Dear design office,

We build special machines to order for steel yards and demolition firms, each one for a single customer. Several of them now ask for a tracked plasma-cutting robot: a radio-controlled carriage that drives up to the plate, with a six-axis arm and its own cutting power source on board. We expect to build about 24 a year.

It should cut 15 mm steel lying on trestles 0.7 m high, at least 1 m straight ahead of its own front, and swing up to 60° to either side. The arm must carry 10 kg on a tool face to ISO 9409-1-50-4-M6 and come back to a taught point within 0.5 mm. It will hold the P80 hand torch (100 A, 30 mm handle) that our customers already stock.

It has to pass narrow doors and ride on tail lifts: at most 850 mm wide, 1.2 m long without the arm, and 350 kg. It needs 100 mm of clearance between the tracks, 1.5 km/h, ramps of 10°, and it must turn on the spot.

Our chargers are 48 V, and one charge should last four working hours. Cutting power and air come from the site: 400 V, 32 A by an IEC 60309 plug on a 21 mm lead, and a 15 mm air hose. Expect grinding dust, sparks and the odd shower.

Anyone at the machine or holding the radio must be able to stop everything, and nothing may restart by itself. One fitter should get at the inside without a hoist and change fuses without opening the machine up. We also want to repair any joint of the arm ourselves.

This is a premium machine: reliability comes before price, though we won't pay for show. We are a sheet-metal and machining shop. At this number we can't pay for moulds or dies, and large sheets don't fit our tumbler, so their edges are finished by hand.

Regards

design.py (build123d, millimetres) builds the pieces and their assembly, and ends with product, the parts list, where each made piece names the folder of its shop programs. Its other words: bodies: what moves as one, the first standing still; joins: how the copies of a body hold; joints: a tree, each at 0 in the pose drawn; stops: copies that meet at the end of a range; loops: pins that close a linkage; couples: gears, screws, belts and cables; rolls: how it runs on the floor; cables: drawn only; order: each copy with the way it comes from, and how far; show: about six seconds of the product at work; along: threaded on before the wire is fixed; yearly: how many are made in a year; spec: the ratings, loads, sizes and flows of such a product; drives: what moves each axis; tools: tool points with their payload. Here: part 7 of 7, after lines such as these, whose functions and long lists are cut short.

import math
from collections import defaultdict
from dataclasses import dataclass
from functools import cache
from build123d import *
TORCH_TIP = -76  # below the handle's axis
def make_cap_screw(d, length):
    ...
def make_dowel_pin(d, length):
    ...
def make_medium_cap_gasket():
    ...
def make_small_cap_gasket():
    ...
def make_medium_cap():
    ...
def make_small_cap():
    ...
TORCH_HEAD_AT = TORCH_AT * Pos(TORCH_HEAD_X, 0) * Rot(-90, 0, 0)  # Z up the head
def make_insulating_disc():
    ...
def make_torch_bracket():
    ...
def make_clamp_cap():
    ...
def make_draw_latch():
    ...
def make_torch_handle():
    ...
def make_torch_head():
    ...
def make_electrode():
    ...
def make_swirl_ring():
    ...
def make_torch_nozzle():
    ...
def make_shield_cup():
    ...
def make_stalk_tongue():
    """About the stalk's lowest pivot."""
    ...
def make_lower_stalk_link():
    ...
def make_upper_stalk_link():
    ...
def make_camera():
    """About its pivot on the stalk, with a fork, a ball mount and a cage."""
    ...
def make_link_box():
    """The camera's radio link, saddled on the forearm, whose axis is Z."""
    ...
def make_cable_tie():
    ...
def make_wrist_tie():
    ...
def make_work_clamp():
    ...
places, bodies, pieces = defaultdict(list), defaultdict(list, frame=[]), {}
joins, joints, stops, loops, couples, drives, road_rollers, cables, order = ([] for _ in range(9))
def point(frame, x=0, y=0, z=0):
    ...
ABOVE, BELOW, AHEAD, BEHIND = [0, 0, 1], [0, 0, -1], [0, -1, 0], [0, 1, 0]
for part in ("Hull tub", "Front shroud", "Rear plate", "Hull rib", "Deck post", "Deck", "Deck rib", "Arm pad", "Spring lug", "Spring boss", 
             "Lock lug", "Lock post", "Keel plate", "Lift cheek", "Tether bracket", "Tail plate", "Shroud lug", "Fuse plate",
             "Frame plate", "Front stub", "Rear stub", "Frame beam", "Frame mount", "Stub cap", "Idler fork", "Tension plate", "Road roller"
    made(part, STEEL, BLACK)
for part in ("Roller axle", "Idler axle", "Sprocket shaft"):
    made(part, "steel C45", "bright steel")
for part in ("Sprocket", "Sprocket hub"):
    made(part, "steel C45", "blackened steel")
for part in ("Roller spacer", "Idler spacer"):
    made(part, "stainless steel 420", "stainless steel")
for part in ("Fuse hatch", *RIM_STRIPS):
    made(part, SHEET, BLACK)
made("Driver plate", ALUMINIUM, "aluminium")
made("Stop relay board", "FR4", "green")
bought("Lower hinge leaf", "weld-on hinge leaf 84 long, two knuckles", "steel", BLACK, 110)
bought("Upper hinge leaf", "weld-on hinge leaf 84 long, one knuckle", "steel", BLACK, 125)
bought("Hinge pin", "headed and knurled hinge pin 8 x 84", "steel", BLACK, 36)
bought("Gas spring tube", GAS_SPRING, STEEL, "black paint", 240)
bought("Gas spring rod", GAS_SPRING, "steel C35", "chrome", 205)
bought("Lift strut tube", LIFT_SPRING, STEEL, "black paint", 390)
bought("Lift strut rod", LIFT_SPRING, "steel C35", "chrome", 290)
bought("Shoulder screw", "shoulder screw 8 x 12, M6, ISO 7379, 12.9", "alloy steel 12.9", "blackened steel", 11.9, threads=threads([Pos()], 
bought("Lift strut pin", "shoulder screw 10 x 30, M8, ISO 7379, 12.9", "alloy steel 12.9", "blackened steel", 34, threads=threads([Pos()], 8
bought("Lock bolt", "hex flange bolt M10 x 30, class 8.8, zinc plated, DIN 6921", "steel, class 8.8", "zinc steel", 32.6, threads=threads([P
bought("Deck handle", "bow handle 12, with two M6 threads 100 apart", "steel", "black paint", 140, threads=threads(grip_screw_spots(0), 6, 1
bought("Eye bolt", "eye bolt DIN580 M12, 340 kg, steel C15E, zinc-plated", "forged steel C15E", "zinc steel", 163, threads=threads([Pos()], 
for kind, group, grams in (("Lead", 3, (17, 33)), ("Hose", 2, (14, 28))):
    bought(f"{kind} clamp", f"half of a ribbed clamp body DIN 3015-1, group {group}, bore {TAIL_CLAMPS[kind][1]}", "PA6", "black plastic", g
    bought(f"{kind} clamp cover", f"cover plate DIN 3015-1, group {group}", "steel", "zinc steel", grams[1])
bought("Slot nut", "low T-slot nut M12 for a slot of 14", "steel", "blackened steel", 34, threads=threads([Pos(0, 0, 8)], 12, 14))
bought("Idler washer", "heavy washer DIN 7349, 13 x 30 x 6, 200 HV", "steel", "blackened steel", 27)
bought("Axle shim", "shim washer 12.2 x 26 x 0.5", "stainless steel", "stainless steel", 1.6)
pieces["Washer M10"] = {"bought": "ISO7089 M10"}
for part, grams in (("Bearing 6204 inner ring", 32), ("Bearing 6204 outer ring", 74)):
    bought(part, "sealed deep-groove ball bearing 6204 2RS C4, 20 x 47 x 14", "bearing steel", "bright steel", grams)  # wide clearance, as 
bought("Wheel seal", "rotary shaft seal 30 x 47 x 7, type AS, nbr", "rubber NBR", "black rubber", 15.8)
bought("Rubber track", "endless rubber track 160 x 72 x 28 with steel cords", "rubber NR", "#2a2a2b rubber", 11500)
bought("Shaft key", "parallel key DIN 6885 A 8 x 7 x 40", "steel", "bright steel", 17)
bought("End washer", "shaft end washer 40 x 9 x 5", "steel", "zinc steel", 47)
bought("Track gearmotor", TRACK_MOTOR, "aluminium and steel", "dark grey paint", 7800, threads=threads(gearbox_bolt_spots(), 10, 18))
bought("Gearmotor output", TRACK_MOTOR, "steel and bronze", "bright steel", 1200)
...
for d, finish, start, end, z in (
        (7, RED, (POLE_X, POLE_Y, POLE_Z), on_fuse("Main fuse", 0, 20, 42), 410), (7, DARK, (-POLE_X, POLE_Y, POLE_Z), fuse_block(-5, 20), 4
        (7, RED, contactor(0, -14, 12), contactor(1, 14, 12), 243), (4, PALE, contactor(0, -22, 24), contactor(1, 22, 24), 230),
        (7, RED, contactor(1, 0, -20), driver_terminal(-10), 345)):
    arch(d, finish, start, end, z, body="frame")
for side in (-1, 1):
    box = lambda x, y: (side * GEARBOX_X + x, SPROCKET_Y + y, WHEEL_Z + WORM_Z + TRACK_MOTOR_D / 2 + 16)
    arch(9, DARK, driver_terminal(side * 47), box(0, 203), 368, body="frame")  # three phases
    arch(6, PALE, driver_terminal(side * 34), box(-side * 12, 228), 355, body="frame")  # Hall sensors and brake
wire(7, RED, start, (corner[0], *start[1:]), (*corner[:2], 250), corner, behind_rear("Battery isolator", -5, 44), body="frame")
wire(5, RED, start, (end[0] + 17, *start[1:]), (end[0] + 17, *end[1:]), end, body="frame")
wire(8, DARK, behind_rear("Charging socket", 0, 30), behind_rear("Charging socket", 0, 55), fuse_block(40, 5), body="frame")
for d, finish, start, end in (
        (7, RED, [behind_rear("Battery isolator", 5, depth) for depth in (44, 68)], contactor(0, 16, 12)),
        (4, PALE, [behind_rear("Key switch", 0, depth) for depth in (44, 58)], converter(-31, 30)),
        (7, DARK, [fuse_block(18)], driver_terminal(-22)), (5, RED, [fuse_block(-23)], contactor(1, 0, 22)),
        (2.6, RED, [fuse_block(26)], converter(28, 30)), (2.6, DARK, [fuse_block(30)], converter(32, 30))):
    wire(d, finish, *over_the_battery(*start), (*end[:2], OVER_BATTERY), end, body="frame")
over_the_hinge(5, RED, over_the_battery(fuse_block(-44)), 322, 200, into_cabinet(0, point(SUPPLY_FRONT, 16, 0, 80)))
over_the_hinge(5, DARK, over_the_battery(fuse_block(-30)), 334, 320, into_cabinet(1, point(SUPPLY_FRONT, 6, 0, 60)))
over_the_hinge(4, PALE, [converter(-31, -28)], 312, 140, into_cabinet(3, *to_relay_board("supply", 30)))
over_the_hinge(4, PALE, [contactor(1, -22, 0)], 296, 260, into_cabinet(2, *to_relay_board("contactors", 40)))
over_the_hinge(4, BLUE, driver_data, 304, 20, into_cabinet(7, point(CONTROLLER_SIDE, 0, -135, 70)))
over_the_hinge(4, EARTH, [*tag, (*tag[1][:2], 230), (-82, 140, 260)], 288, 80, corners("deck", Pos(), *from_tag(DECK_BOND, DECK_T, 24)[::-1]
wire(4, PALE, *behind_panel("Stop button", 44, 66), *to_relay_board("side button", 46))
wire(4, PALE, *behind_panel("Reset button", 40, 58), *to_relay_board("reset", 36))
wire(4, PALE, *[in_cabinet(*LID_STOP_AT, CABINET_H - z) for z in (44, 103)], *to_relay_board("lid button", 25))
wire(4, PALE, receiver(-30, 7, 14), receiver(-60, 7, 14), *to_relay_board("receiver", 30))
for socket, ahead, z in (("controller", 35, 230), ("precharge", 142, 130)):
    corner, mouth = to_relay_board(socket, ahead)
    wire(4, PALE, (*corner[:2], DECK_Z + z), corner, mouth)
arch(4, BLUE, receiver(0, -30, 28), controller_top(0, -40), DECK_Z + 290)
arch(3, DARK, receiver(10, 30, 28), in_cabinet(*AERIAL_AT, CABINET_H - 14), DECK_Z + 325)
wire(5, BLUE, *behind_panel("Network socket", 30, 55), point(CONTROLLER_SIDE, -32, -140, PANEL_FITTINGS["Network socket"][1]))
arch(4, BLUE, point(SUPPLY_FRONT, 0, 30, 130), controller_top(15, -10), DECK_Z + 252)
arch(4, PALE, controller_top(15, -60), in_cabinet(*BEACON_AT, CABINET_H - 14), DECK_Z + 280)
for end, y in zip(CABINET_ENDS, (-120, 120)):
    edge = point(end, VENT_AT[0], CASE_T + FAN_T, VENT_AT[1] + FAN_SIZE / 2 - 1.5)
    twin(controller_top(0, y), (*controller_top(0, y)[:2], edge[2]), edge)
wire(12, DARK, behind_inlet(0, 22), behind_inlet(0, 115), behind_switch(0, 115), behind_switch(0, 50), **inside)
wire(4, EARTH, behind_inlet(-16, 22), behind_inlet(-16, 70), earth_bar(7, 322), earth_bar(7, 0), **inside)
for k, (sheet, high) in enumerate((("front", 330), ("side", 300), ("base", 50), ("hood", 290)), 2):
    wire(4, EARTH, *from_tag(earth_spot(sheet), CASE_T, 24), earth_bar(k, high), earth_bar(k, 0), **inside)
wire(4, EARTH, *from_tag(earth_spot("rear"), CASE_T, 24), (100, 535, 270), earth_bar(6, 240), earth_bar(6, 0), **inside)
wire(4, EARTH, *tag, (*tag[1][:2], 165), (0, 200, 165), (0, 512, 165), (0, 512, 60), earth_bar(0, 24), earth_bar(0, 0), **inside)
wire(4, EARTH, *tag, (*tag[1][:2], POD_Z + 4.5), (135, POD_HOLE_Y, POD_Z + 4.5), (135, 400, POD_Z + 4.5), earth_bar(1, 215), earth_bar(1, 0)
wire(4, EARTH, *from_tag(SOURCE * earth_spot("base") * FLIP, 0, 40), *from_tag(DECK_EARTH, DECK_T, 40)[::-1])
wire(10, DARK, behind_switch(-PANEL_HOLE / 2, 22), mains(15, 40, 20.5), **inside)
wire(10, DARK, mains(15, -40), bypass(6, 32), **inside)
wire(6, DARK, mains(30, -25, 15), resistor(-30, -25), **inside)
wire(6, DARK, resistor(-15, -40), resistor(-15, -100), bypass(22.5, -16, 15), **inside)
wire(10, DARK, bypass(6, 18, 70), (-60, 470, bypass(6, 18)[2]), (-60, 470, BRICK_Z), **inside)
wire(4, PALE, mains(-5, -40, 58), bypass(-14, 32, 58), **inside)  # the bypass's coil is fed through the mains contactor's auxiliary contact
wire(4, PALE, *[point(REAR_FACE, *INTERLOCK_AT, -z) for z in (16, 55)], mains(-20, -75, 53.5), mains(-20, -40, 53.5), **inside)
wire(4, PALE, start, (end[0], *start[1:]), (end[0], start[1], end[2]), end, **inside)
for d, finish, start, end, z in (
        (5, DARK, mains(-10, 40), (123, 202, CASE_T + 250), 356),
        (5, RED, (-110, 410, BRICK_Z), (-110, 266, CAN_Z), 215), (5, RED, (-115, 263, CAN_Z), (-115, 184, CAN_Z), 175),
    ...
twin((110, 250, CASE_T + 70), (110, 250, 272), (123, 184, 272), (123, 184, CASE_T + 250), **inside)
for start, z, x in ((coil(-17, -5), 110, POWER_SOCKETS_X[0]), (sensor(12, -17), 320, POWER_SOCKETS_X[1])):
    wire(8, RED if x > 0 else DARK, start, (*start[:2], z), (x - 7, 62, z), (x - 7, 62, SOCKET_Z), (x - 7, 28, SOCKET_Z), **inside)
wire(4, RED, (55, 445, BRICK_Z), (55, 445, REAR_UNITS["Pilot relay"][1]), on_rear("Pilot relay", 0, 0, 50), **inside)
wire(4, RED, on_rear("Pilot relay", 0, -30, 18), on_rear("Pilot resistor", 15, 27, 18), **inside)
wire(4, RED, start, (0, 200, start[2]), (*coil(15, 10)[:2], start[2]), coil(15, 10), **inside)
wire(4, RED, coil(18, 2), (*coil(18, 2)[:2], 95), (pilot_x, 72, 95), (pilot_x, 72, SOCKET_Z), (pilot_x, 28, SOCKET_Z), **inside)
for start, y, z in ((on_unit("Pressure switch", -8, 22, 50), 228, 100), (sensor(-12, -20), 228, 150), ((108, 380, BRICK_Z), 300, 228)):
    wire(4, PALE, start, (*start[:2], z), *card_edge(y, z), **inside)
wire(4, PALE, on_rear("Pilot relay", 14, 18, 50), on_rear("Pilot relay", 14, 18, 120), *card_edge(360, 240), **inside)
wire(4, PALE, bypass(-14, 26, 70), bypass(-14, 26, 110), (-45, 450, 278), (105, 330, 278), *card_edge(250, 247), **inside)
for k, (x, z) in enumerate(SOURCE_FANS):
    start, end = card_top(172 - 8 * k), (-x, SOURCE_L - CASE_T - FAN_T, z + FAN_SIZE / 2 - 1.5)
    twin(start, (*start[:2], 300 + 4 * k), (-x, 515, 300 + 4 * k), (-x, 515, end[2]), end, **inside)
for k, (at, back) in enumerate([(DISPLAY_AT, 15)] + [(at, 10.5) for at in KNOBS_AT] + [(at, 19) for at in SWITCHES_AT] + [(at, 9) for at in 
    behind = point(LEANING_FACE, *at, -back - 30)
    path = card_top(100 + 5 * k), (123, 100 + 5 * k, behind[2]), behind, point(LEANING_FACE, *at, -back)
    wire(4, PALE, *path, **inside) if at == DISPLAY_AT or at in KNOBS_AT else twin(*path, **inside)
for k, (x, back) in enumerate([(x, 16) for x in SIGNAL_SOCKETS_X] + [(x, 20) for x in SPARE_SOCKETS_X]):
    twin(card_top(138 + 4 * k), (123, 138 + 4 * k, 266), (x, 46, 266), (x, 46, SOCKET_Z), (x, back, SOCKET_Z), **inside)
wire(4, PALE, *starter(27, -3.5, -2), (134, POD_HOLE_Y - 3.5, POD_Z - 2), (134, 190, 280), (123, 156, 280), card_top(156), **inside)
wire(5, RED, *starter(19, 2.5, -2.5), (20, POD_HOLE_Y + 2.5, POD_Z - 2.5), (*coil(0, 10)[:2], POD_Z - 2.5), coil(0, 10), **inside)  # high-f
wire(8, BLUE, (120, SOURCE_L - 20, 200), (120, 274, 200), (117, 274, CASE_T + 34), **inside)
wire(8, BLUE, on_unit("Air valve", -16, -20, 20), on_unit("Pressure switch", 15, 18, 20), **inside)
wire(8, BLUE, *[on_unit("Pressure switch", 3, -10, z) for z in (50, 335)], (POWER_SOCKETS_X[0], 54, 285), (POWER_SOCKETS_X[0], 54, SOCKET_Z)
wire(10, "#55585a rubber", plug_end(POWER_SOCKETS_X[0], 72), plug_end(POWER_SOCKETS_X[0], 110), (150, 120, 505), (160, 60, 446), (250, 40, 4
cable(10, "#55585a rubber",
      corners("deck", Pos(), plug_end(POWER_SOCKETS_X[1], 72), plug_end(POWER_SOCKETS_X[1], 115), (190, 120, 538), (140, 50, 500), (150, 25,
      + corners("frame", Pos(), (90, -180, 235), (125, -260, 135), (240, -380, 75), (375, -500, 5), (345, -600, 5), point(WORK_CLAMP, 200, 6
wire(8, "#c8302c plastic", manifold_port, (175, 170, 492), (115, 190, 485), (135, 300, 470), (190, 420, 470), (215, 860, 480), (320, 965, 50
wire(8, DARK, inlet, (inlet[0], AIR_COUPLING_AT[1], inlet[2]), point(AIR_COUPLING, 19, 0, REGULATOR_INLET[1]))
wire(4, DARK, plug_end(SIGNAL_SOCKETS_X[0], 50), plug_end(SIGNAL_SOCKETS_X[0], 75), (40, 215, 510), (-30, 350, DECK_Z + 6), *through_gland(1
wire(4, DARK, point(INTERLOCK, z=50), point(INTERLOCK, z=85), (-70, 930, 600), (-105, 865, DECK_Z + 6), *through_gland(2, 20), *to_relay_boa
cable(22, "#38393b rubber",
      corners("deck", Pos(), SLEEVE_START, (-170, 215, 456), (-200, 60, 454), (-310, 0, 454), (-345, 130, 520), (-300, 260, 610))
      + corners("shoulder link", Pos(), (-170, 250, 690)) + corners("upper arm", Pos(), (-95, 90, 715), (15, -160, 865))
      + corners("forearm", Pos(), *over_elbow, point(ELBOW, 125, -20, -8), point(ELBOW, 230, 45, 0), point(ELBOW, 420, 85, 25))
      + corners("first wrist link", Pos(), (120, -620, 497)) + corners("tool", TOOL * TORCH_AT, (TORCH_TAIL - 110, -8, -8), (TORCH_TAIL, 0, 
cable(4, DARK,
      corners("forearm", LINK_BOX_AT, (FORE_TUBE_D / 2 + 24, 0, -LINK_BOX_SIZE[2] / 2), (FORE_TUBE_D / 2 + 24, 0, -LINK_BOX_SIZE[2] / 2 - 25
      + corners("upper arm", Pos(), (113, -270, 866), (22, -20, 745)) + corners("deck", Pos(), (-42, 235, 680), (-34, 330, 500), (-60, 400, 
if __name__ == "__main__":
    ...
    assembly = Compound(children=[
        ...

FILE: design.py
        *[place * make_medium_cap_gasket() for place in places["Medium cap gasket"]],  # Medium cap gasket
        *[place * make_medium_cap() for place in places["Medium cap"]],  # Medium cap
        *[place * make_small_cap_gasket() for place in places["Small cap gasket"]],  # Small cap gasket
        *[place * make_small_cap() for place in places["Small cap"]],  # Small cap
        *[place * make_cap_screw(3, 35) for place in places["Cap screw M3x35"]],  # Cap screw M3x35
        *[place * make_insulating_disc() for place in places["Insulating disc"]],  # Insulating disc
        *[place * make_dowel_pin(6, 16) for place in places["Dowel pin 6x16"]],  # Dowel pin 6x16
        *[place * make_dowel_pin(5, 16) for place in places["Dowel pin 5x16"]],  # Dowel pin 5x16
        *[place * make_cap_screw(6, 20) for place in places["Cap screw M6x20"]],  # Cap screw M6x20
        *[place * make_torch_bracket() for place in places["Torch bracket"]],  # Torch bracket
        *[place * make_torch_handle() for place in places["Torch handle"]],  # Torch handle
        *[place * make_torch_head() for place in places["Torch head"]],  # Torch head
        *[place * make_electrode() for place in places["Electrode"]],  # Electrode
        *[place * make_swirl_ring() for place in places["Swirl ring"]],  # Swirl ring
        *[place * make_torch_nozzle() for place in places["Torch nozzle"]],  # Torch nozzle
        *[place * make_shield_cup() for place in places["Shield cup"]],  # Shield cup
        *[place * make_stalk_tongue() for place in places["Stalk tongue"]],  # Stalk tongue
        *[place * make_lower_stalk_link() for place in places["Lower stalk link"]],  # Lower stalk link
        *[place * make_upper_stalk_link() for place in places["Upper stalk link"]],  # Upper stalk link
        *[place * make_camera() for place in places["Camera"]],  # Camera
        *[place * make_clamp_cap() for place in places["Clamp cap"]],  # Clamp cap
        *[place * make_draw_latch() for place in places["Draw latch"]],  # Draw latch
        *[place * make_link_box() for place in places["Link box"]],  # Link box
        *[place * make_cable_tie() for place in places["Cable tie"]],  # Cable tie
        *[place * make_wrist_tie() for place in places["Wrist tie"]],  # Wrist tie
        *[place * make_work_clamp() for place in places["Work clamp"]],  # Work clamp
    ])


product = {
    "name": "Tracked plasma-cutting robot",
    "yearly": 24,
    "pieces": {name: piece for name, piece in pieces.items() if places[name]},
    "bodies": dict(bodies),
    "joins": joins,
    "joints": joints,
    "stops": stops,
    "loops": loops,
    "couples": couples,
    "drives": drives,
    "tools": [{"on": "Tool flange-1", "at": point(TOOL), "payload_kg": 10}, {"on": "Torch nozzle-1", "at": point(TOOL * TORCH_HEAD_AT, z=TORCH_TIP), "payload_kg": 0}],
    "rolls": {"along": AHEAD, "wheels": road_rollers, "driven_by": "left roller 1"},
    # Rails: battery 48 V, 100 A > main fuse 80 A > isolator > two contactors in series > track driver (2 x 40 A; 16 mm2), and fuse 40 A > arm supply (48 V, 40 A; 6 mm2).
    #   Isolator > fuse 20 A > charging socket. Isolator > fuse 5 A > control converter 24 V, 5 A, which the key switches on. All return to the fuse block's minus bar.
    #   All four fuses stand behind the hatch in the hull's rear, so none needs the deck opened.
    #   24 V > stop relay board > radio receiver, contactor coils and arm controller; a stop leaves controller, signal tower, fans and link box running.
    #   Site mains 3 x 400 V, 32 A > switch and breaker > control card, and > mains contactor > charging resistor > inverter module (two capacitors in parallel) > transformer > rectifier.
    #   The link charges through 2 x 33 ohm, with 9 A at most. After 0.5 s, if it has risen, the card closes the bypass contactor and frees the gates; the bypass drops with the mains contactor.
    #   Rectifier minus > choke > coupling coil > electrode, 100 A > work lead > current sensor > plus. Plus > pilot relay > pilot resistor > nozzle, 20 A.
    #   The arc starter fires into the coupling coil; the card opens the pilot relay when the sensor sees the arc transfer, and stops without air pressure.
    #   Earth pin > earth bar > a stud on each steel sheet of the case, and straps from the base to the deck and on to the hull.
    # Air: site supply > coupling block > regulator > manifold > red hose > air inlet > air valve > pressure switch > torch socket > torch lead > swirl ring and nozzle.
    # Commands: aerial > radio receiver > arm controller > track driver, by CAN; cuts are taught and loaded through the network socket.
    # Track motors: three phases (9 mm lead), Hall sensors and brake (6 mm lead) from the track driver.
    #   Each joint board drives its motor (three phase wires) and its brake solenoid (48 V, 3 W), and reads the motor encoder (lead) and the output encoder (on the board).
    #   The controller keeps the six drives within the supply's 1900 W, and stores each joint's count of turns.
    # Stop: the three buttons and the receiver break two channels to the stop relay board. Its force-guided relays signal the arm controller and drop all three contactors,
    #   and with the rail all brakes fall. They pull in again only when the reset button is let go with every mirror contact closed, after the rail is precharged.
    # Cabinet fans and signal tower: 24 V outputs of the arm controller, which also triggers the arc and feeds the camera's link box.
    # Source fans, air valve, arc starter, pilot relay, bypass contactor, display, lamps, knobs and switches: control card.
    "cables": cables,
    "order": order,
    "show": SHOW,
    "spec": {"grams": 290000, "volts": 48},
}
